Hi, we need our own benchtop vial handling robot for the sample stores we run on clients' sites. Our people pick, weigh and label capped tubes by hand, and it's slow and full of mix-ups. An arm should take any tube out of its rack, photograph it, read its code, laser-mark it, weigh it and put it back. We'll own the stations and our field technicians will look after them. They must get at everything below the deck with hand tools, without teaching the arm its positions again. Plan on 25 a year.

It has to hold ten racks of the standard microplate footprint (127.76 x 85.48 mm), any mix of 96, 48 and 24 places. Capped tubes are up to 50 mm tall in the 96s (caps to 8.5 mm, 9 mm pitch), 71 mm in the 48s (caps to 12.8) and 76 mm in the 24s (caps to 17). Rate the arm for 1.5 kg, gripper included, repeating within 0.1 mm. Rack to balance should take 2 s at most, and weighing should be good to 0.1 mg. Benches are 1,200 x 900 mm with a shelf 1,000 mm up, and nothing may stick out past that, moving arm and plugs included. Keep it under 90 kg. Power is a 230 V socket, 900 W.

People load racks while it runs, so no more than 140 N on a hand, no laser light outside and no goggles. If the power fails, neither the arm nor a tube may drop. A spilled tube mustn't reach the electronics. Aim for €45,000 in parts and no more than €5,000 of tooling in total. We have a general machine shop and assembly room, and regular suppliers for castings, mouldings, extrusions, sheet metal, welding, printing, gears, coatings and circuit boards.

The designer's answer:

## What a full rack asks of the arm

The tightest place is between four caps in a 96 rack. A gap's centre lies 9/√2 = 6.36 mm from a tube's axis. Less the 4.25 mm cap radius, that leaves room for a pin of 2.11 mm radius. A 3.5 mm pin clears by 0.36 mm, which explains the 0.1 mm repeatability.

A 76 mm tube, gripped 6 mm below its top, must pass over its neighbours, so the fingertips must rise to 390 mm above the bench. For marking below the deck they go down to 182 mm. That needs 208 mm; I take 240 mm.

With the racks set round the arm, the farthest place is 394 mm from the shoulder. Two links of 200 mm reach it.

## Arm and stations

| Choice | Taken | Alternative | Why it loses |
|---|---|---|---|
| Arm | Four axes, three upright joints | Gantry | Covers the 663 x 551 mm field, but its bridge and rails lie where people load racks |
| | | Six-axis arm | Several joints carry weight and need brakes; here only the lift does |
| Vertical motion | Whole arm rises on a column | Sliding quill at the wrist | Each kilogram at the wrist adds 0.4² = 0.16 kg m² at the shoulder |
| Balance and laser | Under two 130 mm ports | On the deck | The balance stack is 202 mm high; on the deck its rim is at 442 mm, and the fingertips rise only to 420 |
| Laser safety | Gripper plugs the port | Cabinet round the station | Doors stop the arm at every rack change |
| Reduction | Strain wave | Planetary | 3 arcmin of play moves the fingers 394 x 0.00087 = 0.34 mm, nearly the whole gap |

The deck's front is a half circle of 415 mm radius. A square corner would lie 605 mm from the shoulder, out of reach.

## Drives against loads

I estimate 8.6 kg moving on the lift, still to be weighed: carriage 3.4, upper arm 2.2, forearm 1.5, gripper and tube 1.5. The lift reaches full speed in 0.21 s, the other axes in 0.15.

- **Lift:** 1 m/s on a 20 mm lead is 3,000 rpm. The rotating parts act like another 12 kg, so it needs 20.6 x 4.85 + 84 = 184 N while it speeds up. The motor gives 0.75 x 2π/0.02 x 0.9 = 212 N continuously and 590 for short peaks.
- **Shoulder:** about 0.5 kg m² x 21 rad/s² = 10.5 N m. It gives 0.42 x 50 x 0.75 = 15.7 N m; the reducer bears 16.
- **Elbow:** about 4 N m to follow the shoulder with the arm stretched, and 6 to 7 if both start together. The drive gives 5.4 continuously and 18 for short peaks.
- **Wrist:** about 2 N m, most of it to spin up its own motor. The reducer limits it to 4 continuously.

The worst tipping load is the stretched arm with 100 N more on its fingers.

- At the shoulder that is 13 + 40 = 53 N m. The crossed roller bearing sees 2 x 53/0.0421 = 2.5 kN against its 8.4 kN.
- At the column it is about 80 N m. Over blocks 104 mm apart that is 385 N each, against 4.6 kN.

A 1 N m spring brake holds 2π/0.02 = 314 N, 3.7 times the weight.

## Gripper as the laser's lid

Four cranks turn together, so the pins close on the centre. The motor's 1 N m, shared by four equal gears on 21 mm cranks, gives 12 N a pin. The motor's own brake keeps the grip without power.

The drum round the gears is 99 mm across and enters a silicone lip of 98 mm bore. A coded switch frees the laser only with the tag in the shroud above it. It is off once the drum has risen 12.3 mm, when the lip still lies 14.7 mm above the drum's underside.

## Keeping the balance quiet

The weigh module stands on a 15 mm steel block on four rubber mounts, inside a welded tub sealed to the deck. The fan's air stays outside. A draught shield and a swinging shutter close the space round the tube. The tub slides out forward with the balance in it.

## Pieces and processes

Tooling of €5,000 for 25 a year rules out moulds and castings. The one die is for the column's extrusion: 25 x 0.557 = 14 m a year.

| Pieces | Material | Process | What it asks |
|---|---|---|---|
| Deck, bottom plate | 6061 | Routed, anodised | Flat plates, 6 and 10 mm |
| Spine | 6063 | Extruded, milled | Rail seats and ends cut in one holding |
| Saddle, cheeks, yoke, links, arm base | 6061 | Milled, anodised | Dowelled joints; a slot where a pair's spacing may stray |
| Gear and motor housings, caps | 6061 | Turned | Spigots that centre the stack |
| Output shafts, clamp discs | 42CrMo4 | Turned; shafts ground | Plain journals |
| Brake shield | C45 | Turned | A flat friction face |
| Skirt, rear panel, shells, tub walls | 5052 | Laser cut; rolled or bent where needed | One thickness each |
| Covers, console, drum, shroud, draught shield | PA12 | Sintered | About 3 mm walls, inserts for threads |
| Fingers | 420 stainless | Turned, hardened | Spanner flats |
| Finger gears, sun gear | Brass, 303 stainless | Hobbed | 24 teeth, module 1 |
| Rack nests | Acetal | Milled | Pockets 0.4 mm over the rack |

Aluminium plates also keep the mass down: in steel, deck and bottom plate would add about 40 kg.

Bought parts include motors, reducers, bearings, rails, ball screw, brakes, slip ring, weigh module, laser, camera, code reader, supplies and computer.

## Leads that move

A 6 mm trunk rises through the column and hangs in a rolling loop to the carriage, where it ends at the shoulder's driver board. From there a 5 mm trunk loops round the shoulder at 38 mm radius, 7.6 times its diameter, to the elbow's board. Another crosses the elbow in a ribbed conduit. A slip ring feeds the gripper. Clips hold the trunks on both sides of each flexing run. Most fixed leads lie in ducts, mains apart.

## Building and opening it

1. Build the column and each rotary drive on the side.
2. Fit tub, laser, supplies and posts to the bottom plate, then add the deck. Wire and align from the open sides.
3. Add column, yoke, upper arm, forearm and gripper, then nests, skirt and rear panel.

For service, four screws and an earth lead free the skirt, which slides off forward. Deck and arm stay where they were taught. The elbow and wrist lids pull off over their driver boards.

## Check against the brief

- **Ten racks:** met; the farthest place is at 394 of 400 mm.
- **Any mix:** missed. The drum's underside stops 11 mm above the cap being gripped and overhangs the next rack. Where neighbours differ by more than that, the taller rack belongs in one of the two rear nests, which stand 125 mm behind the next. For any mix, the lower racks need risers that bring their caps within 8 mm of the tallest, so that the drum clears by 3, with a hole for the rack sensor, whose reach has to be checked.
- **Tube heights:** met. At the top of the lift a 76 mm tube clears its like by 30 mm. On the balance, the 71 mm tube is closest to the shutter, with 2.5 mm left.
- **Photograph, code and mark:** to be tested on each kind of tube.
- **1.5 kg with gripper:** met by the drive figures above.
- **0.1 mm:** to be tested.
- **2 s rack to balance:** to be tested. I expect 0.45 + 0.96 + 0.45 = 1.9 s, as 100 N takes 20.6/100 = 0.21 s to bring the lift to speed, but near people the arm must go slower, and with 0.14 s to spare the far racks then miss it. The buyer has still to say whether 2 s must hold beside a hand.
- **0.1 mg:** to be tested. The module reads 0.01 mg.
- **Bench:** met. The arm sweeps 924 mm in width. From its front sweep to the stop plug is 776 mm, which leaves 124 for the leads' bends.
- **Shelf:** met, 900 mm with the feet screwed out.
- **90 kg:** met on estimate. The specification is 70 kg; the units listed singly come nearer 76.
- **230 V, 900 W:** not shown yet, even with a limit. The supplies are rated at 600 + 150 + 180 = 930 W, and the drive supply can give 48 x 31 = 1,488 W for 5 s, so the controller lets the drives draw no more than 9 A together from the 48 V. With supplies 88% efficient, the socket then gives (48 x 9 + 150 + 180)/0.88 = 866 W; 85% would still do. The 88% is a guess: the data sheets must show at least 85%, or the limit must come down. The lift's start takes 184 x 1/0.9 = 204 of those 432 W besides its motor's heat, so the limit needn't slow it.
- **140 N:** missed at full speed and beside the shoulder, else to be tested. The lift is limited to 100 N beyond the arm's weight. The shoulder's 34 N m peak could press 201 N at its least reach of 169 mm, so the controller limits its torque to 0.169 x 100 = 17 N m in every pose, still more than the 10.5 it needs. With a limit at the fingers alone, the stretched arm's elbow could press 34/0.2 = 170 N; now it is 17/0.2 = 85. But where the upper arm closes on the yoke's wall, 48 mm from the axis, it still presses 17/0.048 = 354 N, so that gap needs a guard against fingers. At 1 m/s the lift carries 20.6/2 = 10.3 J; with 590 N of braking and 140 N on a hand it still sinks 10.3/(590 + 140 - 84) = 0.016 m, more than a hand gives. A safety sensor must slow the arm while a hand is over the deck, and keep the pins up over the racks beside that hand, so that the others are still served; the safe speed has to be measured.
- **No laser light outside:** to be tested. The fingers' slots open the drum's floor; the gear plate and shroud stand behind them.
- **Power failure:** met for the arm, whose brake holds 3.7 times the weight. The tube's grip on the gripper motor's brake is to be tested, and so are the stop circuit's run line and the release button.
- **Spills:** to be tested. Cup, draught shield and tub catch what enters the ports. The arm base stands over the deck's hatch without a seal, and needs one.
- **Service without teaching:** met but for the balance. With skirt and rear panel off, hand tools reach the balance, laser, camera and supplies while deck and arm stay in place. Held from under the bottom plate, the tube round the laser beam would come out only with the station raised, so its foot has four ears, screwed down from above. They end 44 mm from the camera's bracket. The coded switch and the hump over it reach up to 5.8 mm into the deck, but needn't lock the tube in. First the cup comes out through the port, then the collar's screws and the code reader, which is 88 mm across its corners and passes the lip's 98. With the camera moved back 10 mm, hose and leads off and the switch unscrewed, the tube slides forward from under switch and collar, which then drop out of the deck. The balance's tub has only M4 screws in 4.5 mm holes, and may return 0.5 mm off. With the arm's 0.1 mm that leaves 0.05 of the holder's lead-in, (8.6 - 7.3)/2 = 0.65 mm, so the tub needs two dowels.
- **Cost and tooling:** not costed. Bar, plate, sheet and sintered covers serve both. Quotes for all parts and the spine's die must be added up against €45,000 and €5,000 before release.

Trade-offs, of which the first stays open until its safety circuit exists:

- Nothing mechanical keeps the lift out of its lowest range away from the ports; the controller does. As its 590 N could crush a hand there or on a rack, a separate safety circuit must open the run line once the pins sink beside a hand or the arm goes too fast for one; how it senses the arm's pose has to be worked out.
- The holder takes tubes up to 16 mm across; wider vials need another holder.
- The skirt and column shells need deburring by hand before powder coating.
- The boards' circuits must be compared with their parts' data sheets before boards are ordered.

The model that follows doesn't have the hand sensor, the lift's safety circuit, the risers, the yoke's guard, the tub's dowels or the arm base's seal yet, and they hold up its release.

design.py (build123d, millimetres) builds the pieces and their assembly, and ends with product, the parts list, where each made piece names the folder of its shop programs. Part 1 of 5:

FILE: design.py
"""Benchtop vial handling station: a four-axis SCARA arm on a lifting column, over a deck with ten racks, a balance and a laser marker."""
import math
from collections import defaultdict, namedtuple
from functools import cache
from types import SimpleNamespace as Sizes

from build123d import *


# ---------------------------------------------------------------- station
DECK_R, DECK_BACK, DECK_T = 415, 290, 6
FOOT_H, PLATE_T, PLATE_R = 16, 10, 414
FOOT = Sizes(d=40, pad=5, flats=13, hexagon=4, stud=20, nut=4)  # each levels the station by 3 either way, and a nut locks it
POST_D, POST_H = 25, 208
PLATE_TOP = FOOT_H + PLATE_T
DECK_TOP = PLATE_TOP + POST_H + DECK_T
SKIRT_R, SKIRT_T, SKIRT_H, SKIRT_END, SKIRT_SLOT, SKIRT_BACK = 414, 2, 211.5, 286, 3, 287
REBATE = Sizes(r=411.7, deep=2.5, lead=0.5)  # round the bottom plate and under the deck: the skirt lies against their walls, with 1.5 of headroom
POST_RING, POST_ANGLES = 397.5, (-145, -90, -35)
PANEL_SCREW_Z, PANEL_W, PANEL_H = (34, 174), 826, 206.5
FEET = [(s * x, y) for s in (1, -1) for x, y in ((250, -200), (335, 268))]
PORT_D, PORT_X, PORT_Y, PORT_EDGE = 130, 157, -272, 0.8
LASER_WELL = Sizes(od=135, bore=105, h=200, lead=0.5, pcd=120, window=32, seat=58, pad=60, way_z=12, peg_z=25, peg=(4, 20), ears=(146, 14, 6))
WINDOW_SEAL = Sizes(od=48, t=3, squeezed=2)  # foam, between the laser well and each lens
GASKET = Sizes(w=6, t=4, squeezed=2.7)  # foam strip, between the deck and what closes each port from below
LASER_COLLAR = Sizes(od=162, bore=106.6, lead=1.5, wall=1.2, play=0.3, notch=(23, 70, 5.5))
LIGHT_LIP = Sizes(bore=98, od=130, t=1.5, squeezed=1.2)
PORT_SWITCH = Sizes(w=40, h=25, t=12, flat=55, angle=104, face=238.3, screw=16, screw_z=6, grip=7.5)  # it lies under the shroud's lug as the arm stands over the port
PORT_TAG = Sizes(d=8, t=2, r=57, z=-94, play=0.2)  # it lies flat, 7.7 over the switch while marking
HOSE = Sizes(d=19, bore=13, thread=(16, 1.5), z=100, angle=25, tail=30)
CUP = Sizes(od=102, h=50, wall=1.5, floor=4, window=44, glass=(50, 2), finger=20, finger_z=36)
BALANCE_WELL = Sizes(bore=124, wall=3, floor=4, h=112, mouth=135, rim=139, flare=8, collar=(15, 20, 10), lug=(57, 47), lug_d=12, pad=68, window=36, window_z=74, screw=24)
TUB = Sizes(left=-102, right=138, front=-90, back=198, r=110, step=((-102, 42), (-58, 74)), wall=2, bend=4, floor=6, land=3, ear=14, lap=2,
            ears=((110, -103), (-115, 25), (-71, 150)), way_x=(-45, -27, -9, 9, 27, 45), way_z=109)  # the inside, from the port's centre
SHUTTER = Sizes(arm=96, hub=12, t=2, gap=0.5, angle=110, swing=90, screw=6.5)
ACTUATOR = Sizes(w=30, h=40, axis=18, ears=26, screw=21, shaft=6, horn=20, horn_t=4)
RACK_L, RACK_W, RACK_R = 127.76, 85.48, 3.2  # ANSI/SLAS 1 microplate footprint
NEST = Sizes(l=136, w=92, r=5, floor=3, h=5.5, sunk=2, play=0.4, corner=1.5, lead=1, gap=112, screw_y=32, eye=8.5)  # the standard allows racks with corners down to R1.6
NEST_FRONT, NEST_SIDE = (-332, -232), ((231, -157), (282, -63), (282, 31), (231, 156))  # the rear nests stand off by the drum's radius, and take the tall racks
BLIND_NUT = Sizes(shank=4.2, shank_l=0.9, flange=6.4, flange_t=1.5, barrel=3.9, l=9.6, thread=4.4)
SENSOR_SEAL = (8.2, 12, 1)
CONSOLE = Sizes(w=260, front=-85, back=110, h=80, r=14, edge=5, wall=3, screw=(74, -57), fixing=(80, 45), play=0.6)
CONSOLE_BACK = Sizes(half=116, seam=0.3, tongue=61, screw=(60, 35), boss=13, seat=4, rib=8)
TERMINAL = Sizes(w=240, deep=70, low=10, lip=32, top=78, flat=4, r=22, back_r=10, glass=(130, 31), glass_z=57, lead_x=-110, way=(-121, 138))
GROMMET = Sizes(lead=4, hole=8, lip=10, h=5)
BLOCK_D, BLOCK_T, DAMPER, DAMPER_R, DAMPER_STUD = 170, 15, 15, 74, 6  # balance block
WEIGH_CELL, LOAD_PIN = (124, 104, 54), Sizes(d=12, h=20, peg=3, peg_h=3, peg_x=-3.5)
HOLDER = Sizes(d=40, h=50, hub=20, hub_h=9, socket=8, offset=10, bores=((16.5, 36), (12, 23), (7.6, 16)))  # a bore and its depth for each size of tube
BEAM_Z = 170  # laser and camera axis
LASER = Sizes(w=76, l=260, h=90, lens=48, snout=50, screws=(25, 70))
CAMERA = Sizes(body=44, lens=40, snout=44, screws=12)
STAND = Sizes(t=3, bend=3, l=180, w=100, gap=30, foot=24, screw_y=80)
BRACKET = Sizes(w=50, shelf=52, foot=30, screw_x=15)  # camera bracket
# The laser's source stands on edge beside the head, and blows toward the rear panel's fan; heights are from the bottom plate
SOURCE = Sizes(l=245, h=200, t=65, at=(315, 117.5), gap=2, fan=56, fan_z=(35, 97), boot=(14, 20), fibre_z=162, lead_x=(-15, 15), lead_z=140)
SOURCE_BRACKET = Sizes(l=215, h=130, foot=30, screw_x=95, screw_y=20, screw_z=(25, 115))
INLET = Sizes(x=-330, z=104, cut=(27.5, 47.5), screw=20)  # IEC 60320 C14 with switch and fuse
STOP = Sizes(x=220, z=160, hole=16.2, box=68, box_h=53, at=(-110, 375), plug=50, coil=(80, 375), coil_r=(35, 75), turns=6)
FAN = Sizes(x=325, z=120, size=120, deep=25, pitch=105, slot=90)
NET_SOCKET = Sizes(x=-250, z=104, hole=20.3)
VENT = Sizes(x=(-150, -70), z=120, l=60, w=5, pitch=9, count=11)
# Cased units on the bottom plate: size and middle
UNITS = {
    "Drive supply": ((218, 105, 62), (-262, 185)),
    "Logic supply": ((159, 97, 30), (-290, 50)),
    "Balance supply": ((70, 40, 25), (-320, -135)),
    "Encoder battery": ((60, 30, 30), (0, 252)),  # it holds a size C cell, ER26500, 26.2 x 50
    "Computer": ((170, 130, 55), (-60, 0)),
    "Network switch": ((110, 90, 28), (-300, -58)),
    "Safety relay": ((60, 100, 90), (-50, 185)),
    "Shunt regulator": ((80, 50, 30), (175, 135)),
    "Input module": ((60, 100, 40), (45, 185)),
    "Laser controller": ((130, 100, 120), (195, 212)),
    "Fume filter": ((120, 110, 150), (303, -110)),
    "Code reader": ((56, 44, 24), (PORT_X, PORT_Y)),
    "Mains terminals": ((60, 24, 24), (-190, 268)),
}
EAR, EAR_T = 10, 3
# Slotted ducts on the bottom plate hold the fixed leads, and keep the mains apart: width, height, length, and each one's middle and angle
DUCT = Sizes(wall=1.5, pitch=20, slot=8, sill=8, screw=20, main=87, ends=(-140, 238), left=-178, middle=60, rear=278, side=-133)
DUCTS = {
    "Wiring duct 280": ((25, 60, 280), [(DUCT.middle, -73, 90)]),
    "Wiring duct 200": ((25, 60, 200), [(-59, DUCT.main, 0), (180, DUCT.main, 0)]),
    "Wiring duct 120": ((25, 60, 120), [(DUCT.left, 7, 90)]),
    "Mains duct 420": ((15, 25, 420), [(95, DUCT.rear, 0)]),
    "Mains duct 120": ((15, 25, 120), [(DUCT.side, 195, 90)]),
}
POLE = Sizes(x=(18, 0, -18), w=12, l=18, z=16, t=4, clamps=(3, 6))  # live, neutral and earth bars of the mains terminals
EARTH_STUD, DECK_STUD, PANEL_STUD, SKIRT_STUD = (-290, 268), (-76, 200), (-240, 60), (25, 110)
# Racks: columns, rows, pitch, heights of the step, the rack, the tubes and the caps, cap diameter, and whether latches lock its lid
RACKS = {
    "Black 96": Sizes(nx=12, ny=8, pitch=9, step=15, h=26, tube=36, cap=44, d=8.5, latch=False),
    "Cream 96": Sizes(nx=12, ny=8, pitch=9, step=18, h=22.5, tube=23, cap=31, d=8, latch=True),
    "Tall 96": Sizes(nx=12, ny=8, pitch=9, step=30, h=34.5, tube=44, cap=51, d=8, latch=True),
    "White 96": Sizes(nx=12, ny=8, pitch=9, step=11, h=21, tube=41, cap=44, d=8.3, latch=False),
    "Low 48": Sizes(nx=8, ny=6, pitch=13.5, step=16, h=18, tube=27, cap=38, d=12.8, latch=False),
    "Tall 48": Sizes(nx=8, ny=6, pitch=13.5, step=27, h=34, tube=61, cap=74, d=12.8, latch=False),
    "Tall 24": Sizes(nx=6, ny=4, pitch=18, step=22, h=30, tube=62, cap=79, d=17, latch=False),
}
MOULDING = Sizes(floor=3, wall=1.5, tray=1.2, hollow=2, window=4.5, edge=0.9, key=5, socket=(3.6, 2))  # the light racks
LATCH_RACK = Sizes(r=2, inset=(3.7, 2.5), line=(2, 0.7), groove=3, post=12)
SLIDER = Sizes(w=9, l=14, h=10.5, r=1.6, play=0.3, flutes=3, flute=1.2, pitch=3)  # a latch, at a front corner
STEPPED_RACK = Sizes(draft=3.5, inset=1.8, catch=(24, 3.5, 0.8))
CAP_EDGES = {"Cream 96": 1.8, "Tall 96": 1, "White 96": 0.6}

# ---------------------------------------------------------------- column (y from its centre)
COLUMN_Y, COLUMN_H = 175, 557
BASE = Sizes(w=230, front=-78, back=97, flange=8, box_w=184, box_front=-67, box_back=87, box_r=20, h=65, wall=6, room=50, bay=59, bay_x=46, bolt_x=104, bolt_y=(-60, 80), dowel_y=10)
BASE_TOP = DECK_TOP + BASE.h
SHELL = Sizes(t=1.5, half=70, front=-69, back=75, corner=52, facet=50, bend=2, roll=23.5, slot=43.5, toe=31.5, toe_h=17, slot_r=10, ear=14, seam=0.25, screw_x=15, screw_z=(25, 275, 530), foot_y=-25)
SHELL_BLOCK = Sizes(w=8, l=18, h=10, screw=4, screw_z=6)
NOSE = Sizes(r=70, y=-6, half=30.5, t=2, low=285, high=741.5, screw_z=(295, 714))
HOOD = Sizes(half=49, flat=40, crest=-78, t=2.5, low=742, shelf=9, shelf_y=-53, screw=(25, -61))
CAP = Sizes(h=35, half=(68, 50), front=(-78, -59), back=(74, 57), r_front=(36, 30), r_back=(24, 26), ring=(20, 24), wall=3, lid_screw=(38, -10), board_y=-13, recess=(88, 40, 3))
SPINE = Sizes(half=40, front=27, back=73.5, web=8, wall=3.5, boss_x=26, boss_y=(43, 58.5), rib=1, port_x=33, port_y=(35, 66), way_y=52, way_d=16, side_z=(315, 480), dowel=(22, 31))
RAIL = Sizes(x=22, w=15, h=10, l=394, low=1, pitch=40, count=10, top=16, block=(32, 42), holes=(12.5, 10))  # miniature size 15
SCREW = Sizes(y=-26, d=20, lead=20, low=304, high=707, journal=15, journal_l=28, end=12, end_l=30, nut=39, nut_l=47, flange=62, flange_t=10, flats=46, pcd=50)  # ball screw 20 x 20
SCREW_BRACKET = Sizes(z=701, h=26, half=42, recess=44, lip=27, screw_x=18, screw_z=(6, 19), dowel_x=32)
TRUNK_RELIEF = Sizes(x=31, back=6, deep=6, r=8)  # under the screw bracket: the trunk on the right cheek stays free when the upper buffer gives
LIFT_MOTOR = Sizes(od=84, h=42, floor=6, hole=28, seat=13, tie=77, port_z=33, shield=5, neck=24, neck_top=41, stub=8, lid=6, lid_d=58, keyway=13, relief=5)
BRAKE = Sizes(od=56, h=29, pcd=48, disc=5, plate=3, hub=14, hub_l=10, key=2)
BUFFER = 10  # the shoulder's
LIFT_BUFFER = Sizes(l=80, w=16, h=10, r=2, y=1, screw_x=20, floor=3)  # one beyond each end of the lift, which the whole end of the saddle's plate meets
SADDLE = Sizes(z=545, half=40, h=134, t=10.5, lug=32, lug_h=60, lug_front=-54, blocks=52, side_y=(-46, -8), side_z=(-8, 20))
CHEEK = Sizes(t=10, low=-19, heel=-56, toe=4, high=70, back=33, screw_z=(62, 12))
CLIP = Sizes(y=-29.5, z=6, reach=7.5, t=1.2, w=9, spine=(63.5, 240), link=(66, -9.5, -22), post_z=34, belly=(100, 0))  # P-clips grip each trunk on both sides of the joint that flexes it
ARM_TRUNK, LINK_TRUNK, LOOP_R = 6, 5, 38  # the shoulder's loop rolls at 7.6 diameters
LIFT_RANGE, MARKING_LIFT = (-162, 78), -160

# ---------------------------------------------------------------- arm
SHOULDER_Y, LINK = 25, 200
SHOULDER_POSE, SHOULDER_RANGE, ELBOW_POSE, ELBOW_RANGE, WRIST_RANGE = -75, 85, 36, 130, 360
UPPER_ANGLE = SHOULDER_POSE - 90
FORE_ANGLE = UPPER_ANGLE + ELBOW_POSE
YOKE = Sizes(z=586, t=14, half=46.2, flare=8, wall=(49, 71), wall_half=48, low=-44, high=29, cover_screw=(40, 41), buffer=(42, -15))
SHOULDER_COVER = Sizes(z=585, r=49, back=76.5, top=153, knee=0, drop=6, mark_z=11)
UPPER = Sizes(z=552, r0=39, r1=36, beam=31, top=137, back=126, back_r=39, lean=14, blend=26, knee=195, drop=8, h=28, floor=4, trough=29, trough_x=(26, 160), pad=16,
              screw_x=(65, 185), screw_z=6.5, post_x=168, post_z=74, cable_x=42.5, cable_slot=(16, 9), conduit_x=145, button_x=(125, 89))
FORE = Sizes(z=500, r0=34, r1=34, beam=48.7, top=167, back=119, back_r=37, lean=13, blend=20, knee=195, drop=7, h=46, belly=2.5, pad=50, boss=34, ceiling=38, room=28.3, neck=24.5,
             room_x=(35, 133), open_x=208, screw_x=(50, 127), screw_z=41.5, wall_y=27.8, belly_x=(25, 140), belly_end=163, collar_x=(188, 203), board_x=72, cable_x=152, conduit_x=45)
ELBOW_STOP = Sizes(r=23, sleeve=(8.2, 12, 4.5), angle=134, lug=(19.5, 29), opening=60)
SLIP_RING = Sizes(od=42, low=-1.5, collar=5, core=28, tab=29, tab_t=2)
WALL, COVER_PLAY, GROOVES, GROOVE_W, GROOVE_DEEP, TOWER_EDGE = 2.5, 0.2, (4, 8.3, 12.6), 1.8, 0.7, 3
COVER_POST = (10, 8, 64)
PARTING = GROOVES[-1] + GROOVE_W / 2  # the towers' lids part in the lowest groove
LATCH = Sizes(x=178, w=10, t=1.5, play=0.3, lip=4, long=13, barb=0.7, lead=2.2, slope=0.6)
BUTTON_THREAD, FITTING_THREAD, PANEL_PLAY = (12, 1), (16, 1.5), 0.2
CONDUIT_D, CONDUIT_BORE, CONDUIT_RIB, CONDUIT_PITCH, CONDUIT_SAG = 11, 7, 3, 5, 35
# Frameless motors: outside, stack, length over the windings, stator bore, rotor bore, bare rim
MOTOR_50X8 = Sizes(od=50, stack=8, long=16, gap=35, bore=26, rim=1.6)
MOTOR_50X14 = Sizes(od=50, stack=14, long=22, gap=35, bore=26, rim=1.6)
MOTOR_70X10 = Sizes(od=70, stack=10, long=20, gap=51, bore=40, rim=2)
# Rotary drives; z = 0 is the circular spline's seat
SIZE_14 = Sizes(size=14, od=62, spline=50, width=6, pcd=44, count=6, teeth=35.56, cup=-18.5, boss=23, boss_t=3, boss_pcd=17, boss_screw=(4, 14), pilot=11, hub=14.6, hub_top=10, shaft=6, set_z=8, end_screw=3,
                room=38, seal=(35, 4), top=-22, bearing=(25, 41, 8), rollers=32.7, roller=3, spigot=46, output=28, disc=29, tie=3, tie_pcd=55, link_pcd=19, link_count=4, motor=MOTOR_50X8)
SIZE_17 = Sizes(size=17, od=76, spline=60, width=6.5, pcd=54, count=12, teeth=43.18, cup=-21.4, boss=27.2, boss_t=3.6, boss_pcd=19, boss_screw=(5, 16), pilot=10, hub=18.8, hub_top=11.1, shaft=8, set_z=8.8, end_screw=4,
                room=47, seal=(47, 7), top=-25, bearing=(30, 55, 10), rollers=42.1, roller=3.8, spigot=60, output=35, disc=36, tie=4, tie_pcd=67, link_pcd=25, link_count=6, motor=MOTOR_50X14)
MOTOR = Sizes(od=62, rim=3, skirt=13, floor=21, seat=26, top=50, cap=6, lip=17, cap_pcd=56, lead_z=44, bearing=(10, 22, 6), collar=29)
SPIGOT, RING_T, TIE_SEAT, DOWEL, FRAME_DOWEL, DOWEL_SLOT = 2, 1.2, 8, (3, 8), (4, 12), 1
SLIP, PRESS, BOND = 0.02, 0.01, 0.05  # fits, on the diameter
DRAW = 0.2  # left open beside a clamped ring or hub, so that the screws' force goes through it
STANDOFF, BOARD_PCD, BOARD_T, MAGNET = 6, 42, 1.6, (6, 2.5)
DRIVER = Sizes(r=29, half=27, tail=51.5, peg=5.82, plugs={"in": (-41, -12.8), "motor": (-41, 0), "out": (-41, 12.8)},
               upright={"bus in": (-4, 14.5), "bus out": (-4, 22), "signals": (13, -10.7)})  # all plugs are on top: three face the tail, three stand upright
CONTROLLER = Sizes(l=120, w=70, y=-5, holes=(40, 23), bus_y=-31,
                   plugs={"power": (-26, -26), "logic": (-11, -27), "lift": (6, -22), "arm": (24, -22), "light": (52, -27), "battery": (-52, -27), "run": (-52, -18.5), "network": (-49, 0)})
LIGHT_BOARD = Sizes(l=56, w=70, holes=22, z=9, plug=(0, 30.5))

# ---------------------------------------------------------------- gripper (z from the forearm's underside)
COLLAR = Sizes(r=39.5, back=-34, floor=3, top=46, drop=5, hole=46)
SHROUD = [(37, -3), (38.5, -9), (43.5, -22), (50.5, -44), (59, -63), (59, -98)]
SHROUD_WALL, SHROUD_BLEND, SHROUD_GROOVES, SHROUD_LUG = 3, 20, (-5.5, -9.5, -13.5), (-87, 16, 3)
DRUM = Sizes(d=99, low=-141, high=-92, wall=3, edge=4, boss_r=41, slot=5, eye=15)
STUB = Sizes(d=16, neck=20, top=-2, end=-20, key=5, key_l=14)
HUB_D, HUB_FLANGE, HUB_T, HUB_WAY, HUB_NOTCH, PILLAR_D, PILLAR_R, PILLAR_H = 28, 58, 6, 19, 6, 10, 23, 90
PILLAR_SPIGOT = (6, 4)  # at both ends, in reamed holes: they centre and clock the gear plate on the hub
GEAR_PLATE_D, GEAR_PLATE_T = 92, 6
GEAR = Sizes(module=1, teeth=24, backlash=0.08, bore=6, hub=12, face=7, sun_face=4.5, screw_r=7.5, boss=20, boss_h=0.5)
GEAR_CENTRES, PIVOT_L = GEAR.module * GEAR.teeth, 16
CRANK = Sizes(l=21, t=5, root=7.5, tip=3.25, tail=4.5, shut=10.5, swing=44)
FINGER = Sizes(d=3.5, l=26, tip=2.4, taper=3, stud=4, stud_l=4.7, run_out=1.1, collar=6, collar_l=4, flats=5)
GRIP_MOTOR = Sizes(d=28, l=78, pilot=12, pcd=20, shaft=6, shaft_l=15.5)
GEAR_PLATE_Z = STUB.end - PILLAR_H - GEAR_PLATE_T

UP, DOWN, FRONT, BACK, RIGHT, LEFT = (0, 0, 1), (0, 0, -1), (0, -1, 0), (0, 1, 0), (1, 0, 0), (-1, 0, 0)
STANDING = (Align.CENTER, Align.CENTER, Align.MIN)
CUT = Mode.SUBTRACT
PITCH = {3: 0.5, 4: 0.7, 5: 0.8, 6: 1, 8: 1.25}
CLEAR = {3: 3.4, 4: 4.5, 5: 5.5, 6: 6.6}
COUNTERBORE = {3: 6, 4: 8, 5: 10, 6: 11}
INSERT_L = 5


# ================================================================ sketches and holes
def polar(r, angle):
    return r * math.cos(math.radians(angle)), r * math.sin(math.radians(angle))


def ring(pcd, count, z, start=0, centre=(0, 0)):
    return [(centre[0] + x, centre[1] + y, z) for x, y in (polar(pcd / 2, start + k * 360 / count) for k in range(count))]


def both(points):
    """A right half's corners, and then their mirror images."""
    return [*points, *[(-x, *rest) for x, *rest in reversed(points)]]


def outline(points, plane=Plane.XY):
    """A face through (x, y) corners; a third number rounds that corner."""
    with BuildSketch(plane) as sketch:
        Polygon(*[p[:2] for p in points], align=None)
        for x, y, radius in (p for p in points if len(p) == 3):
            fillet(sketch.vertices().sort_by_distance((x, y, 0))[0], radius)
    return sketch.sketch


def panel(x0, x1, y0, y1, radius=0, plane=Plane.XY):
    return outline([(x, y, radius) if radius else (x, y) for x, y in ((x0, y0), (x1, y0), (x1, y1), (x0, y1))], plane)


def disc(d, centre=(0, 0)):
    with BuildSketch() as sketch:
        with Locations(centre):
            Circle(d / 2)
    return sketch.sketch


def two_ends(r0, r1, length):
    """Two round ends on the x axis, joined by their tangents."""
    angle = math.degrees(math.acos((r0 - r1) / length))
    (x0, y0), (x1, y1) = polar(r0, angle), polar(r1, angle)
    with BuildSketch() as sketch:
        with BuildLine():
            Line((x0, y0), (length + x1, y1))
            ThreePointArc((length + x1, y1), (length + r1, 0), (length + x1, -y1))
            Line((length + x1, -y1), (x0, -y0))
            ThreePointArc((x0, -y0), (-r0, 0), (x0, y0))
        make_face()
    return sketch.sketch


def strip(path, t):
    """The section of a bent sheet: its thickness lies left of the path, and a third number is a bend's inside radius."""
    ways = [(Vector(b[:2]) - Vector(a[:2])).normalized() for a, b in zip(path, path[1:])]
    near, far = [], []
    for p, a, b in zip(path, [ways[0], *ways], [*ways, ways[-1]]):
        across = Vector(-a.Y - b.Y, a.X + b.X) * (t / (1 + a.dot(b)))
        left = a.cross(b).Z > 0
        near.append((p[0], p[1], *[r + t * left for r in p[2:]]))
        far.append((p[0] + across.X, p[1] + across.Y, *[r + t * (not left) for r in p[2:]]))
    return near + far[::-1]


def chamfered(profile):
    """A turned half section of (r, z) corners; a third number chamfers that corner."""
    points = []
    for before, p, after in zip([profile[-1], *profile], profile, [*profile[1:], profile[0]]):
        corner = Vector(p[:2])
        ends = [corner + (Vector(q[:2]) - corner).normalized() * p[2] for q in (before, after)] if len(p) == 3 else [corner]
        points += [(v.X, v.Y) for v in ends]
    return points


def turn(profile, mode=Mode.ADD):
    revolve(outline(chamfered(profile), Plane.XZ), Axis.Z, mode=mode)


def slab(face, low, high, mode=Mode.ADD):
    extrude(Pos(0, 0, low) * face, high - low, dir=UP, mode=mode)


def sleeve(bore, od, low, high, edge=0):
    """The half section of a plain ring."""
    return [(r, z, edge) if edge else (r, z) for r, z in ((bore / 2, low), (od / 2, low), (od / 2, high), (bore / 2, high))]


Holes = namedtuple("Holes", "name points way d depth through pitch sunk cone reamed slot", defaults=(True, 0, None, 0, False, None))


def tapped(name, m, depth, points, way, through=False, pitch=0):
    return Holes(name, points, way, m, depth, through, pitch or PITCH[m])


def passing(name, m, depth, points, way, sunk=0, cone=False):
    """Clearance holes from the heads' side: plain, counterbored so deep, or countersunk for ISO 10642."""
    return Holes(name, points, way, CLEAR[m], depth, sunk=(COUNTERBORE[m], sunk) if sunk else None, cone=2.24 * m * cone)


def inserts(name, m, points, way):
    return Holes(name, points, way, m + 1, INSERT_L + 2, through=False)


def dowelled(name, points, way, slip=False, through=0, dowel=FRAME_DOWEL):
    """Reamed holes that take half a dowel, pressed or with play; through: the thickness of a plate that they pass."""
    return Holes(name, points, way, dowel[0] + SLIP * slip, through or dowel[1] / 2 + slip, bool(through), reamed=True)


def located(name, points, way, through=0):
    """What goes on a pair of dowels: a reamed hole, and a slot that points at it, so that their spacing may stray."""
    hole, along = dowelled(name, points[:1], way, True, through), (Vector(points[1]) - Vector(points[0])).normalized()
    return hole, hole._replace(name=name + " slot", points=points[1:], reamed=False, slot=tuple(along * DOWEL_SLOT))


def slot_face(h):
    with BuildSketch(*[Plane(p, h.slot, h.way) for p in h.points]) as slots:
        SlotCenterToCenter(Vector(h.slot).length, h.d)
    return slots.sketch


def drill(holes):
    for h in holes.values():
        if h.slot:
            extrude(slot_face(h), h.depth, dir=h.way, mode=CUT)
        with Locations(*[Plane(p, z_dir=h.way).location for p in h.points]):
            Cylinder(h.d / 2, h.depth, align=STANDING, mode=CUT)
            if h.pitch and not h.through:
                Cylinder((h.d - h.pitch) / 2, h.depth + 3 * h.pitch, align=STANDING, mode=CUT)
            if h.reamed and not h.through:
                Cylinder(h.d / 2 - 0.04, h.depth + 1, align=STANDING, mode=CUT)  # the drill goes past the reamer
            if h.sunk:
                Cylinder(h.sunk[0] / 2, h.sunk[1], align=STANDING, mode=CUT)
            if h.cone:
                Cone(h.cone / 2, h.d / 2, (h.cone - h.d) / 2, align=STANDING, mode=CUT)


def table(*holes):
    return {h.name: h for h in holes}


def at_z(points, z):
    return [(p[0], p[1], z) for p in points]


def pair(x, *rest):
    return [(x, *rest), (-x, *rest)]


# ================================================================ station
ROUND_POSTS = [*[polar(POST_RING, a) for a in POST_ANGLES], *pair(POST_RING, 60), (0, -110)]
PEDESTAL = [p for y in BASE.bolt_y for p in pair(BASE.bolt_x, COLUMN_Y + y)]
CORNER_POST_X, CORNER_POST_Y = SKIRT_R - SKIRT_T - POST_D / 2, SKIRT_BACK - POST_D / 2
CORNER_POSTS = pair(CORNER_POST_X, CORNER_POST_Y)
PORTS = pair(PORT_X, PORT_Y)
NESTS = [*[(0, y) for y in NEST_FRONT], *[(side * x, y) for side in (-1, 1) for x, y in NEST_SIDE]]
NEST_SCREWS = [(0, NEST.screw_y), (0, -NEST.screw_y)]
LASER_Y = PORT_Y + LASER_WELL.pad + WINDOW_SEAL.squeezed + LASER.snout + LASER.l / 2
CAMERA_X = PORT_X - LASER_WELL.pad - WINDOW_SEAL.squeezed - CAMERA.snout - CAMERA.body / 2
STAND_H, BRACKET_H = BEAM_Z - LASER.h / 2 - PLATE_TOP, BEAM_Z - CAMERA.body / 2 - PLATE_TOP
STAND_FEET = [p for y in (-STAND.screw_y, STAND.screw_y) for p in pair(STAND.w / 2 + STAND.foot - 8, y)]
BRACKET_FEET = pair(BRACKET.screw_x, BRACKET.shelf / 2 + BRACKET.foot - 10)
LASER_SCREWS = [p for y in (-LASER.screws[1], LASER.screws[1]) for p in pair(LASER.screws[0], y)]
SOURCE_PLACE, SOURCE_FEET = Pos(SOURCE.at) * Rot(0, 0, 90), pair(SOURCE_BRACKET.screw_x, SOURCE_BRACKET.screw_y)
SOURCE_SCREWS = [p for z in SOURCE_BRACKET.screw_z for p in pair(SOURCE_BRACKET.screw_x, 0, z)]
CELL_SCREWS = [p for y in (-30, 30) for p in pair(40, y)]


def unit_screws(name):
    l, w, _ = UNITS[name][0]
    return [p for y in ((w / 2 - EAR, EAR - w / 2) if w > 60 else (0,)) for p in pair((l + EAR) / 2, y)]


def deck_plan(r, back):
    with BuildSketch() as plan:
        with BuildLine():
            ThreePointArc((-r, 0), (0, -r), (r, 0))
            FilletPolyline((r, 0), (r, back), (-r, back), (-r, 0), radius=5)
        make_face()
    return plan.sketch


UNIT_SCREWS = [(at[0] + x, at[1] + y, 0) for name, (_, at) in UNITS.items() for x, y in unit_screws(name)]
DUCTS_AT = {name: [Pos(x, y) * Rot(0, 0, angle) for x, y, angle in places] for name, (_, places) in DUCTS.items()}


def duct_holes(name):
    return passing("floor", 4, DUCT.wall, pair(DUCTS[name][0][2] / 2 - DUCT.screw, 0, 0), UP)


PLATE_HOLES = table(
    passing("posts", 6, PLATE_T, at_z(ROUND_POSTS + PEDESTAL + CORNER_POSTS, 0), UP, cone=True),
    tapped("laser well", 4, PLATE_T, ring(LASER_WELL.ears[0], 4, 0, 45, PORTS[0]), UP, through=True),
    tapped("units", 4, PLATE_T, UNIT_SCREWS, UP, through=True),
    tapped("feet", 8, PLATE_T, at_z(FEET, 0), UP, through=True),
    tapped("ducts", 4, PLATE_T, [tuple((place * Pos(p)).position) for name, places in DUCTS_AT.items() for place in places for p in duct_holes(name).points], UP, through=True),
    tapped("tub", 4, PLATE_T, [(PORTS[1][0] + x, PORT_Y + y, 0) for x, y in TUB.ears], UP, through=True),
    tapped("stands", 4, PLATE_T, [(PORT_X + x, LASER_Y + y, 0) for x, y in STAND_FEET] + [(CAMERA_X + x, PORT_Y + y, 0) for x, y in BRACKET_FEET], UP, through=True),
    tapped("source", 4, PLATE_T, [tuple((SOURCE_PLACE * Pos(p)).position) for p in SOURCE_FEET], UP, through=True),
    tapped("earth", 4, PLATE_T, at_z([EARTH_STUD], 0), UP, through=True))


def make_bottom_plate():
    with BuildPart() as plate:
        slab(deck_plan(PLATE_R, DECK_BACK), 0, PLATE_T - REBATE.deep)
        slab(deck_plan(REBATE.r, DECK_BACK), PLATE_T - REBATE.deep, PLATE_T)
        chamfer(plate.edges().group_by(Axis.Z)[-1], REBATE.lead)
        drill(PLATE_HOLES)
    return plate.part


NEST_FLOOR = DECK_T - NEST.sunk
DECK_HOLES = table(
    passing("posts", 6, DECK_T, at_z(ROUND_POSTS + CORNER_POSTS, DECK_T), DOWN, cone=True),
    passing("pedestal", 6, DECK_T, at_z(PEDESTAL, DECK_T), DOWN),
    dowelled("arm base", pair(BASE.bolt_x, COLUMN_Y + BASE.dowel_y, DECK_T), DOWN, through=DECK_T),
    Holes("nests' blind nuts", [(x + u, y + v, 0) for x, y in NESTS for u, v in NEST_SCREWS], UP, BLIND_NUT.shank, NEST_FLOOR),
    Holes("terminal's lead", [(*TERMINAL.way, DECK_T)], DOWN, GROMMET.hole, DECK_T),
    tapped("earth", 4, DECK_T, at_z([DECK_STUD], DECK_T), DOWN, through=True),
    tapped("sensors", 8, NEST_FLOOR, at_z(NESTS, NEST_FLOOR), DOWN, through=True, pitch=1))
HATCH = (-65, 65, COLUMN_Y - 47, COLUMN_Y + 75, 10)  # under the arm's base: the cables' way, and the controller board comes out through it

SWITCH_TURN = Rot(0, 0, PORT_SWITCH.angle - 90)


def make_deck():
    half, back, corner = LASER_COLLAR.notch
    with BuildPart() as deck:
        slab(deck_plan(REBATE.r, DECK_BACK), 0, REBATE.deep)
        slab(deck_plan(DECK_R, DECK_BACK), REBATE.deep, DECK_T)
        with BuildSketch():
            with Locations(*PORTS):
                Circle(PORT_D / 2)
            add(panel(*HATCH))
            add(Pos(PORTS[0]) * SWITCH_TURN * panel(-half, half, 0, back, corner))  # no metal lies over the port switch
        extrude(amount=DECK_T, mode=CUT)
        with Locations(*at_z(PORTS, DECK_T - PORT_EDGE)):
            Cone(PORT_D / 2, PORT_D / 2 + PORT_EDGE, PORT_EDGE, align=STANDING, mode=CUT)
        with BuildSketch(Plane.XY.offset(NEST_FLOOR)):
            with Locations(*NESTS):
                RectangleRounded(NEST.l + 0.2, NEST.w + 0.2, NEST.r + 0.1)
        extrude(amount=NEST.sunk, mode=CUT)
        drill(DECK_HOLES)
    return deck.part


def rod_profile(d, length):
    return [(0, 0), (d / 2, 0, 0.5), (d / 2, length, 0.5), (0, length)]


def end_threads(m, depth, low, high):
    return table(tapped("foot", m, depth, [(0, 0, low)], UP), tapped("head", m, depth, [(0, 0, high)], DOWN))


POST_HOLES = end_threads(6, 18, 0, POST_H)
CORNER_POST_HOLES = {**POST_HOLES, **table(tapped("back", 4, 7.2, [(0, POST_D / 2, z) for z in PANEL_SCREW_Z], FRONT), tapped("side", 4, 7.2, [(POST_D / 2, 0, z) for z in PANEL_SCREW_Z], LEFT))}


def make_post():
    with BuildPart() as post:
        turn(rod_profile(POST_D, POST_H))
        drill(POST_HOLES)
    return post.part


def make_corner_post():
    with BuildPart() as post:
        Box(POST_D, POST_D, POST_H, align=STANDING)
        drill(CORNER_POST_HOLES)
    return post.part


SKIRT_HOLES = table(*[passing(side + " post", 4, SKIRT_T, [(x, CORNER_POST_Y, REBATE.deep + z) for z in PANEL_SCREW_Z], way)._replace(slot=(0, SKIRT_SLOT, 0))
                      for side, x, way in (("right", SKIRT_R, LEFT), ("left", -SKIRT_R, RIGHT))],
                    passing("earth", 4, SKIRT_T, [(-SKIRT_R, *SKIRT_STUD)], RIGHT))


def make_skirt():
    """Its slots let it be drawn tight into both rebates. It slides off forward, and lays the balance, the laser and the cameras open; deck and arm stay as they were taught."""
    with BuildPart() as skirt:
        with BuildSketch():
            Circle(SKIRT_R)
            Circle(SKIRT_R - SKIRT_T, mode=CUT)
            Rectangle(3 * SKIRT_R, 2 * SKIRT_R, align=(Align.CENTER, Align.MIN), mode=CUT)
            with Locations(*pair(SKIRT_R - SKIRT_T / 2, SKIRT_END / 2)):
                Rectangle(SKIRT_T, SKIRT_END)
        extrude(amount=SKIRT_H)
        drill(SKIRT_HOLES)
    return skirt.part


PANEL_HOLES = table(  # the panel lies flat: x across, y up, its outside at z = 0
    passing("posts", 4, SKIRT_T, [p for z in PANEL_SCREW_Z for p in pair(CORNER_POST_X, z, 0)], UP),
    passing("inlet", 3, SKIRT_T, [(INLET.x + s * INLET.screw, INLET.z, 0) for s in (1, -1)], UP),
    passing("earth", 4, SKIRT_T, at_z([PANEL_STUD], 0), UP),
    passing("fan", 4, SKIRT_T, [(FAN.x + s * FAN.pitch / 2, FAN.z + t * FAN.pitch / 2, 0) for s in (1, -1) for t in (1, -1)], UP))


def rear_panel_plan():
    with BuildSketch() as plan:
        with Locations((0, POST_H / 2)):
            RectangleRounded(PANEL_W, PANEL_H, 3)
    return plan.sketch


def make_rear_panel():
    with BuildPart() as cover:
        with BuildSketch():
            add(rear_panel_plan())
            with Locations((INLET.x, INLET.z)):
                RectangleRounded(*INLET.cut, 2, mode=CUT)
            for part in (STOP, NET_SOCKET):
                with Locations((part.x, part.z)):
                    Circle(part.hole / 2, mode=CUT)
            for x, length in (*[(x, VENT.l) for x in VENT.x], (FAN.x, FAN.slot)):
                with Locations((x, VENT.z)):
                    with GridLocations(0, VENT.pitch, 1, VENT.count):
                        SlotOverall(length, VENT.w, mode=CUT)
        extrude(amount=SKIRT_T)
        drill(PANEL_HOLES)
    return cover.part


NEST_HOLES = table(passing("deck", 3, NEST.floor, at_z(NEST_SCREWS, NEST.floor), DOWN, cone=True), Holes("sensor eye", [(0, 0, NEST.floor)], DOWN, NEST.eye, NEST.floor))


def make_rack_nest():
    with BuildPart() as nest:
        slab(panel(-NEST.l / 2, NEST.l / 2, -NEST.w / 2, NEST.w / 2, NEST.r), 0, NEST.h)
        with BuildSketch(Plane.XY.offset(NEST.floor)):
            RectangleRounded(RACK_L + NEST.play, RACK_W + NEST.play, NEST.corner)
        extrude(amount=NEST.h, mode=CUT)
        chamfer(nest.faces().sort_by(Axis.Z)[-1].inner_wires()[0].edges(), NEST.lead)
        slab(panel(-NEST.gap / 2, NEST.gap / 2, -NEST.w, NEST.w), NEST.floor, NEST.h, CUT)
        drill(NEST_HOLES)
    return nest.part


def well_face(r, angle, z):
    """A face on a well's side: y up, z outward."""
    return Plane((*polar(r, angle), z), (*polar(1, angle + 90), 0), (*polar(1, angle), 0))


def on_face(face, *points):
    """Where holes at these points of a face start, and their way."""
    return [tuple(face.from_local_coords(p)) for p in points], tuple(-face.z_dir)


def radial(angle, z):
    return on_face(well_face(LASER_WELL.od / 2, angle, z), (0, 0, 0))


WELL_WALL = (LASER_WELL.od - LASER_WELL.bore) / 2 + 1  # what a drill passes, with the bore's curve
WINDOW_FACES = [well_face(LASER_WELL.pad, angle, BEAM_Z - PLATE_TOP) for angle in (90, 180)]  # laser, camera
SWITCH_FOOT, HOSE_FACE = PORT_SWITCH.face - PORT_SWITCH.h - PLATE_TOP, well_face(LASER_WELL.od / 2, HOSE.angle, HOSE.z)
SWITCH_FACE, SWITCH_STEP = well_face(PORT_SWITCH.flat, PORT_SWITCH.angle, SWITCH_FOOT + PORT_SWITCH.screw_z), SWITCH_FOOT - LASER_COLLAR.play
PEG_HOLES = [Holes(f"peg {k + 1}", *radial(30 + 120 * k, LASER_WELL.peg_z), LASER_WELL.peg[0], WELL_WALL, reamed=True) for k in range(3)]
LASER_WELL_HOLES = table(
    passing("ears", 4, LASER_WELL.ears[2], ring(LASER_WELL.ears[0], 4, LASER_WELL.ears[2], 45), DOWN), *PEG_HOLES,
    tapped("collar", 4, 9, ring(LASER_WELL.pcd, 4, LASER_WELL.h, PORT_SWITCH.angle + 45), DOWN),
    tapped("switch", 3, 6, *on_face(SWITCH_FACE, *pair(PORT_SWITCH.screw, 0, 0)), through=True),
    tapped("hose", HOSE.thread[0], WELL_WALL, *radial(HOSE.angle, HOSE.z), through=True, pitch=HOSE.thread[1]),
    Holes("reader's leads", *radial(90, LASER_WELL.way_z), 14, WELL_WALL))


def make_laser_well():
    """The beam's housing, from the bottom plate to its collar. The gripper's drum closes its top, and its thick far wall takes what passes the vial."""
    w = LASER_WELL
    with BuildPart() as well:
        turn([(w.bore / 2, 0), (w.od / 2, 0), (w.od / 2, w.h), (w.bore / 2, w.h, w.lead)])
        with BuildSketch():  # ears, screwed down from above: it comes out forward while the deck stays
            for x, y, _ in ring(w.ears[0], 4, 0, 45):
                SlotCenterPoint((x / 2, y / 2), (x, y), w.ears[1])
            Circle(w.pcd / 2, mode=CUT)
        extrude(amount=w.ears[2])
        for face in WINDOW_FACES:
            extrude(face * disc(w.seat), WELL_WALL, dir=face.z_dir, mode=CUT)
            extrude(face * disc(w.window), WELL_WALL, dir=-face.z_dir, mode=CUT)
        slab(SWITCH_TURN * panel(-w.od, w.od, PORT_SWITCH.flat, w.od), SWITCH_STEP, w.h, CUT)
        drill(LASER_WELL_HOLES)
    return well.part


LASER_COLLAR_H = POST_H - GASKET.squeezed - LASER_WELL.h
LASER_COLLAR_HOLES = table(passing("well", 4, LASER_COLLAR_H, ring(LASER_WELL.pcd, 4, LASER_COLLAR_H, 45), DOWN, cone=True))
LIGHT_LIP_HOLES = table(passing("screws", 4, LIGHT_LIP.t, ring(LASER_WELL.pcd, 4, 0, 45), UP))


def switch_plan(margin):
    s = PORT_SWITCH
    return panel(-s.w / 2 - margin, s.w / 2 + margin, s.flat - margin, s.flat + s.t + margin, 2 + margin)


def make_laser_collar():
    """It clamps the light lip on the well, is sealed to the deck, and leads spills into the catch cup. Its hump covers the port switch."""
    c, roof_z = LASER_COLLAR, PORT_SWITCH.face - PLATE_TOP - LASER_WELL.h + LASER_COLLAR.play
    with BuildPart() as collar:
        turn([(c.bore / 2, 0), (c.od / 2, 0), (c.od / 2, LASER_COLLAR_H), (c.bore / 2, LASER_COLLAR_H, c.lead)])
        slab(switch_plan(c.play + c.wall), 0, roof_z + c.wall)
        slab(switch_plan(c.play), 0, roof_z, CUT)
        slab(disc(LIGHT_LIP.od + 1) & panel(-c.od, c.od, -c.od, PORT_SWITCH.flat + c.play), 0, LIGHT_LIP.squeezed, CUT)
        drill(LASER_COLLAR_HOLES)
    return collar.part


def make_light_lip():
    """It wipes the drum, and shuts the light in; the catch cup is drawn out through it."""
    with BuildPart() as lip:
        slab(disc(LIGHT_LIP.od) & panel(-LIGHT_LIP.od, LIGHT_LIP.od, -LIGHT_LIP.od, PORT_SWITCH.flat), 0, LIGHT_LIP.t)
        Hole(LIGHT_LIP.bore / 2)
        drill(LIGHT_LIP_HOLES)
    return lip.part


GLASS_SEAT = CUP.floor - CUP.glass[1]
CUP_PROFILE = [(CUP.window / 2, 0), (CUP.od / 2, 0, 1), (CUP.od / 2, CUP.h, 0.5), (CUP.od / 2 - CUP.wall, CUP.h, 0.5), (CUP.od / 2 - CUP.wall, CUP.floor),
               (CUP.glass[0] / 2 + 0.1, CUP.floor, 0.3), (CUP.glass[0] / 2 + 0.1, GLASS_SEAT), (CUP.window / 2, GLASS_SEAT)]
CUP_HOLES = table(*[Holes(name, *on_face(well_face(CUP.od / 2, angle, CUP.finger_z), (0, 0, 0)), CUP.finger, 2 * CUP.wall) for name, angle in (("finger", 0), ("thumb", 180))])


def make_catch_cup():
    """It catches a dropped tube or a spill above the code reader, and lifts out through the port."""
    with BuildPart() as cup:
        turn(CUP_PROFILE)
        drill(CUP_HOLES)
    return cup.part


IONISER_FACES = [well_face(BALANCE_WELL.pad, angle, BALANCE_WELL.window_z) for angle in (0, 180)]
SHUTTER_Z = BALANCE_WELL.h + SHUTTER.gap
ACTUATOR_TOP = SHUTTER_Z - ACTUATOR.horn_t - SHUTTER.gap
ACTUATOR_FACE = well_face(SHUTTER.arm - ACTUATOR.axis, SHUTTER.angle, ACTUATOR_TOP - ACTUATOR.h / 2)
WELL_SCREWS = [p for y in (BALANCE_WELL.lug[1], -BALANCE_WELL.lug[1]) for p in pair(BALANCE_WELL.lug[0], y)]
WELL_INSERTS = [*[inserts(f"ioniser {k + 1}", 3, *on_face(face, *pair(BALANCE_WELL.screw, 0, 0))) for k, face in enumerate(IONISER_FACES)],
                inserts("actuator", 3, *on_face(ACTUATOR_FACE, *pair(ACTUATOR.screw, 0, 0)))]
BALANCE_WELL_HOLES = table(passing("cell", 3, BALANCE_WELL.floor, at_z(WELL_SCREWS, BALANCE_WELL.floor), DOWN), *WELL_INSERTS)


def make_balance_well():
    """The draught shield, which stands on the weigh cell. Its mouth is wider than the port, and catches what drips; its floor is closed, with a collar round the load pin."""
    w, r, (way, collar, collar_h) = BALANCE_WELL, BALANCE_WELL.bore / 2, BALANCE_WELL.collar
    with BuildPart() as well:
        turn([(0, 0), (r + w.wall, 0), (r + w.wall, w.h - w.flare), (w.rim / 2, w.h - 2), (w.rim / 2, w.h), (0, w.h)])
        with BuildSketch():
            for x, y in WELL_SCREWS:
                SlotCenterPoint((x / 2, y / 2), (x, y), w.lug_d)
        extrude(amount=w.floor)
        for face in IONISER_FACES:
            extrude(face * panel(-30, 30, -26, 26, 5), r / 2, dir=-face.z_dir)
            extrude(face * disc(w.window), r / 2, dir=-face.z_dir, mode=CUT)
        extrude(ACTUATOR_FACE * panel(-ACTUATOR.ears, ACTUATOR.ears, -ACTUATOR.h / 2, ACTUATOR.h / 2, 4), r / 2, dir=-ACTUATOR_FACE.z_dir)
        turn([(0, 0), (way / 2, 0), (way / 2, collar_h), (collar / 2, collar_h), (collar / 2, w.floor), (r, w.floor, 2), (r, w.h - w.flare), (w.mouth / 2, w.h), (0, w.h)], CUT)
        drill(BALANCE_WELL_HOLES)
    return well.part


# The balance's own room is a welded tub, sealed to the deck: it keeps the fan's air out, and spills in. It slides out forward with the balance in it
TUB_H = POST_H - GASKET.squeezed
TUB_FRONT_PATH = [(TUB.right, TUB.front), (TUB.left, TUB.front, TUB.r), *[(*p, TUB.bend) for p in TUB.step], (TUB.step[1][0], TUB.back)]
TUB_BACK_PATH = [(TUB.step[1][0] - TUB.wall, TUB.back), (TUB.right, TUB.back, TUB.bend), (TUB.right, TUB.front - TUB.wall)]
TUB_FLOOR_HOLES = table(passing("plate", 4, TUB.floor, at_z(TUB.ears, TUB.floor), DOWN), tapped("dampers", 4, TUB.floor, ring(2 * DAMPER_R, 4, TUB.floor), DOWN, through=True))
TUB_BACK_HOLES = table(Holes("grommets", [(x, TUB.back + TUB.wall, TUB.way_z - TUB.floor) for x in TUB.way_x], FRONT, GROMMET.hole, TUB.wall))


def tub_plan(out):
    with BuildSketch() as plan:
        add(outline([*strip(TUB_FRONT_PATH, TUB.wall)[:len(TUB_FRONT_PATH)], TUB_BACK_PATH[1]]))
        offset(amount=out, kind=Kind.INTERSECTION)
    return plan.sketch


def make_tub_floor():
    with BuildPart() as floor:
        with BuildSketch():
            add(tub_plan(TUB.wall + TUB.land))
            for x, y in TUB.ears:
                SlotCenterPoint((x / 2, y / 2), (x, y), TUB.ear)
        extrude(amount=TUB.floor)
        drill(TUB_FLOOR_HOLES)
    return floor.part


def make_tub_front():
    with BuildPart() as wall:
        slab(outline(strip(TUB_FRONT_PATH, TUB.wall)), 0, TUB_H - TUB.floor)
    return wall.part


def make_tub_back():
    with BuildPart() as wall:
        slab(outline(strip(TUB_BACK_PATH, TUB.wall)), 0, TUB_H - TUB.floor)
        drill(TUB_BACK_HOLES)
    return wall.part


SHUTTER_HOLES = table(passing("horn", 3, SHUTTER.t, pair(SHUTTER.screw, 0, SHUTTER.t), DOWN))

def make_shutter():
    """It swings over the balance well, under the deck, once the gripper has left."""
    with BuildPart() as shutter:
        slab(two_ends(SHUTTER.hub, BALANCE_WELL.rim / 2, SHUTTER.arm), 0, SHUTTER.t)
        drill(SHUTTER_HOLES)
    return shutter.part


SOCKET_R = (LOAD_PIN.d + BOND) / 2
HOLDER_PROFILE = [(0, HOLDER.socket), (SOCKET_R, HOLDER.socket), (SOCKET_R, 0, 0.5), (HOLDER.hub / 2, 0, 0.5), (HOLDER.hub / 2, HOLDER.hub_h), (HOLDER.d / 2, HOLDER.hub_h, 0.5), (HOLDER.d / 2, HOLDER.h, 0.3), (0, HOLDER.h)]
TUBE_BORES = [Holes(f"tube {d}", [point], DOWN, d, depth, through=False, cone=d + 1) for point, (d, depth) in zip(ring(2 * HOLDER.offset, 3, HOLDER.h), HOLDER.bores)]
HOLDER_HOLES = table(*TUBE_BORES, Holes("peg", [(LOAD_PIN.peg_x, 0, HOLDER.socket)], UP, LOAD_PIN.peg + 0.1, LOAD_PIN.peg_h + 0.5, through=False))


def make_vial_holder():
    """The balance's pan. It holds a tube upright by its straight wall, and lifts off the load pin for cleaning."""
    with BuildPart() as holder:
        turn(HOLDER_PROFILE)
        drill(HOLDER_HOLES)
    return holder.part


BLOCK_HOLES = table(passing("dampers", 4, BLOCK_T, ring(2 * DAMPER_R, 4, BLOCK_T), DOWN), passing("cell", 4, BLOCK_T, at_z(CELL_SCREWS, 0), UP))


def make_balance_block():
    with BuildPart() as block:
        Cylinder(BLOCK_D / 2, BLOCK_T, align=STANDING)
        drill(BLOCK_HOLES)
    return block.part


STAND_PATH = [(STAND.w / 2 + STAND.foot, STAND.t), (STAND.w / 2, STAND.t, STAND.bend), (STAND.w / 2, STAND_H, STAND.bend), (STAND.gap / 2, STAND_H)]
STAND_HOLES = table(passing("feet", 4, STAND.t, at_z(STAND_FEET[::2], STAND.t), DOWN), passing("laser", 4, STAND.t, at_z(LASER_SCREWS[::2], STAND_H - STAND.t), UP))


def make_laser_stand():
    with BuildPart() as stand:  # one under each side of the laser head
        extrude(outline(strip(STAND_PATH, STAND.t), Plane.XZ), STAND.l / 2, both=True)
        drill(STAND_HOLES)
    return stand.part


BRACKET_PATH = [(BRACKET.shelf / 2 + BRACKET.foot, STAND.t), (BRACKET.shelf / 2, STAND.t, STAND.bend), (BRACKET.shelf / 2, BRACKET_H, STAND.bend), (-BRACKET.shelf / 2, BRACKET_H)]
BRACKET_HOLES = table(passing("feet", 4, STAND.t, at_z(BRACKET_FEET, STAND.t), DOWN), passing("camera", 4, STAND.t, [(0, y, BRACKET_H - STAND.t) for y in (CAMERA.screws, -CAMERA.screws)], UP))


def make_camera_bracket():
    with BuildPart() as bracket:
        extrude(outline(strip(BRACKET_PATH, STAND.t), Plane.YZ), BRACKET.w / 2, both=True)
        drill(BRACKET_HOLES)
    return bracket.part


SOURCE_PATH = [(SOURCE_BRACKET.foot, STAND.t), (0, STAND.t, STAND.bend), (0, SOURCE_BRACKET.h)]
SOURCE_BRACKET_HOLES = table(passing("feet", 4, STAND.t, at_z(SOURCE_FEET, STAND.t), DOWN), passing("source", 4, STAND.t, SOURCE_SCREWS, FRONT))


def make_source_bracket():
    with BuildPart() as bracket:
        extrude(outline(strip(SOURCE_PATH, STAND.t), Plane.YZ), SOURCE_BRACKET.l / 2, both=True)
        drill(SOURCE_BRACKET_HOLES)
    return bracket.part


CONSOLE_HOLES = table(passing("base", 4, CONSOLE.h - BASE.h, pair(*CONSOLE.screw, CONSOLE.h), DOWN),
                      passing("terminal", 4, CONSOLE.wall, pair(CONSOLE.fixing[0], CONSOLE.front + CONSOLE.wall, CONSOLE.fixing[1]), FRONT),
                      Holes("lead", [(TERMINAL.lead_x, CONSOLE.front + CONSOLE.wall, CONSOLE.fixing[1])], FRONT, 10, CONSOLE.wall))
FACET_END = SHELL.front + (SHELL.half - SHELL.corner) * math.tan(math.radians(SHELL.facet))


def console_skin():
    c, half = CONSOLE, CONSOLE.w / 2
    with BuildPart() as skin:
        slab(panel(-half, half, c.front, c.back, c.r), 0, c.h)
        fillet(skin.edges().group_by(Axis.Z)[-1], c.edge)
        slab(panel(c.wall - half, half - c.wall, c.front + c.wall, c.back - c.wall, c.r - c.wall), 0, c.h - c.wall, CUT)
    return skin.part


def make_console():
    c = CONSOLE
    with BuildPart() as console:
        add(console_skin())
        slab(panel(-CONSOLE_BACK.half, CONSOLE_BACK.half, 0, c.back), 0, c.h - c.edge, CUT)  # it slides on from the front, and its back closes this way
        with Locations(*pair(*c.screw, BASE.h)):
            Cylinder(5, c.h - c.wall - BASE.h, align=STANDING)
        slab(outline(both([(SHELL.corner + 0.3, SHELL.front - c.play), (SHELL.half + c.play, FACET_END - 0.3), (SHELL.half + c.play, c.back)])), BASE.h, c.h, CUT)
        slab(disc(2 * (NOSE.r + c.play), (0, NOSE.y)), BASE.h, c.h, CUT)
        drill(CONSOLE_HOLES)
    return console.part


CONSOLE_BACK_HOLES = table(passing("base", 4, CONSOLE.back - BASE.box_back, pair(CONSOLE_BACK.screw[0], CONSOLE.back, CONSOLE_BACK.screw[1]), FRONT, sunk=CONSOLE.back - BASE.box_back - CONSOLE_BACK.seat))


def make_console_back():
    """It closes the console behind the arm's base, and its tongue fills the top up to the column."""
    c, b = CONSOLE, CONSOLE_BACK
    half, tongue, top, inside, column = b.half - b.seam, SHELL.half + c.play - b.seam, c.h - c.edge - b.seam, c.back - c.wall, SHELL.half + c.play
    with BuildPart() as back:
        add(console_skin())
        extrude(outline(both([(half, b.seam), (half, top), (tongue, top), (tongue, c.h)]), Plane.XZ.offset(-b.tongue)), c.back, dir=BACK, mode=Mode.INTERSECT)
        slab(panel(-column, column, 0, SHELL.back + c.play, SHELL.roll + SHELL.t + c.play), BASE.h, c.h, CUT)
        for z in (b.seam, b.screw[1] - c.wall / 2):
            slab(panel(c.wall - half, half - c.wall, inside - b.rib, inside), z, z + c.wall)
        with Locations(*[Plane((x, inside, z), z_dir=FRONT) for x, z in pair(*b.screw)]):
            Cylinder(b.boss / 2, inside - BASE.box_back, align=STANDING)
        drill(CONSOLE_BACK_HOLES)
    return back.part


# ================================================================ column
def nose_seat(half, back, y=0):
    """A pad whose front is the inside of the nose strip; y is where the piece's origin lies in the column."""
    return disc(2 * (NOSE.r - NOSE.t), (0, NOSE.y - y)) & panel(-half, half, -2 * NOSE.r, back)


NOSE_SEAT_Y = NOSE.y - NOSE.r + NOSE.t
SHELL_BLOCK_X = SHELL.half - SHELL.t - SHELL_BLOCK.w / 2
SPINE_PORTS = [p for y in SPINE.port_y for p in pair(SPINE.port_x, y)]
CONTROLLER_SCREWS = [p for y in (CONTROLLER.holes[1], -CONTROLLER.holes[1]) for p in pair(CONTROLLER.holes[0], y)]
BASE_HOLES = table(
    passing("pedestal", 6, BASE.flange, [p for y in BASE.bolt_y for p in pair(BASE.bolt_x, y, BASE.flange)], DOWN),
    *located("deck's dowel", pair(BASE.bolt_x, BASE.dowel_y, BASE.flange), DOWN, BASE.flange),
    *located("spine's dowel", pair(*SPINE.dowel, BASE.h), DOWN),
    tapped("shell blocks", 3, BASE.h - BASE.bay, pair(SHELL_BLOCK_X, SHELL.foot_y + 2 * SHELL_BLOCK.screw, BASE.h), DOWN, through=True),
    passing("spine", 6, BASE.h - BASE.room, at_z(SPINE_PORTS, BASE.room), UP, sunk=6),
    tapped("board", 3, 7, [(x, CONTROLLER.y + y, BASE.room) for x, y in CONTROLLER_SCREWS], UP),
    tapped("buffer", 4, BASE.h - BASE.room, pair(LIFT_BUFFER.screw_x, LIFT_BUFFER.y, BASE.h), DOWN, through=True),
    tapped("console", 4, BASE.h - BASE.bay, pair(*CONSOLE.screw, BASE.h), DOWN, through=True),
    tapped("console's back", 4, BASE.wall, pair(CONSOLE_BACK.screw[0], BASE.box_back, CONSOLE_BACK.screw[1]), FRONT, through=True),
    tapped("nose", 3, 8, [(0, NOSE_SEAT_Y, NOSE.screw_z[0] - DECK_TOP)], BACK),
    Holes("cable way", [(0, SPINE.way_y, BASE.h)], DOWN, 20, BASE.h - BASE.room))
BEARING_6002 = (15, 32, 9)
BASE_SEAT = SCREW.low - BEARING_6002[2] - 1 - DECK_TOP  # the lower bearing floats
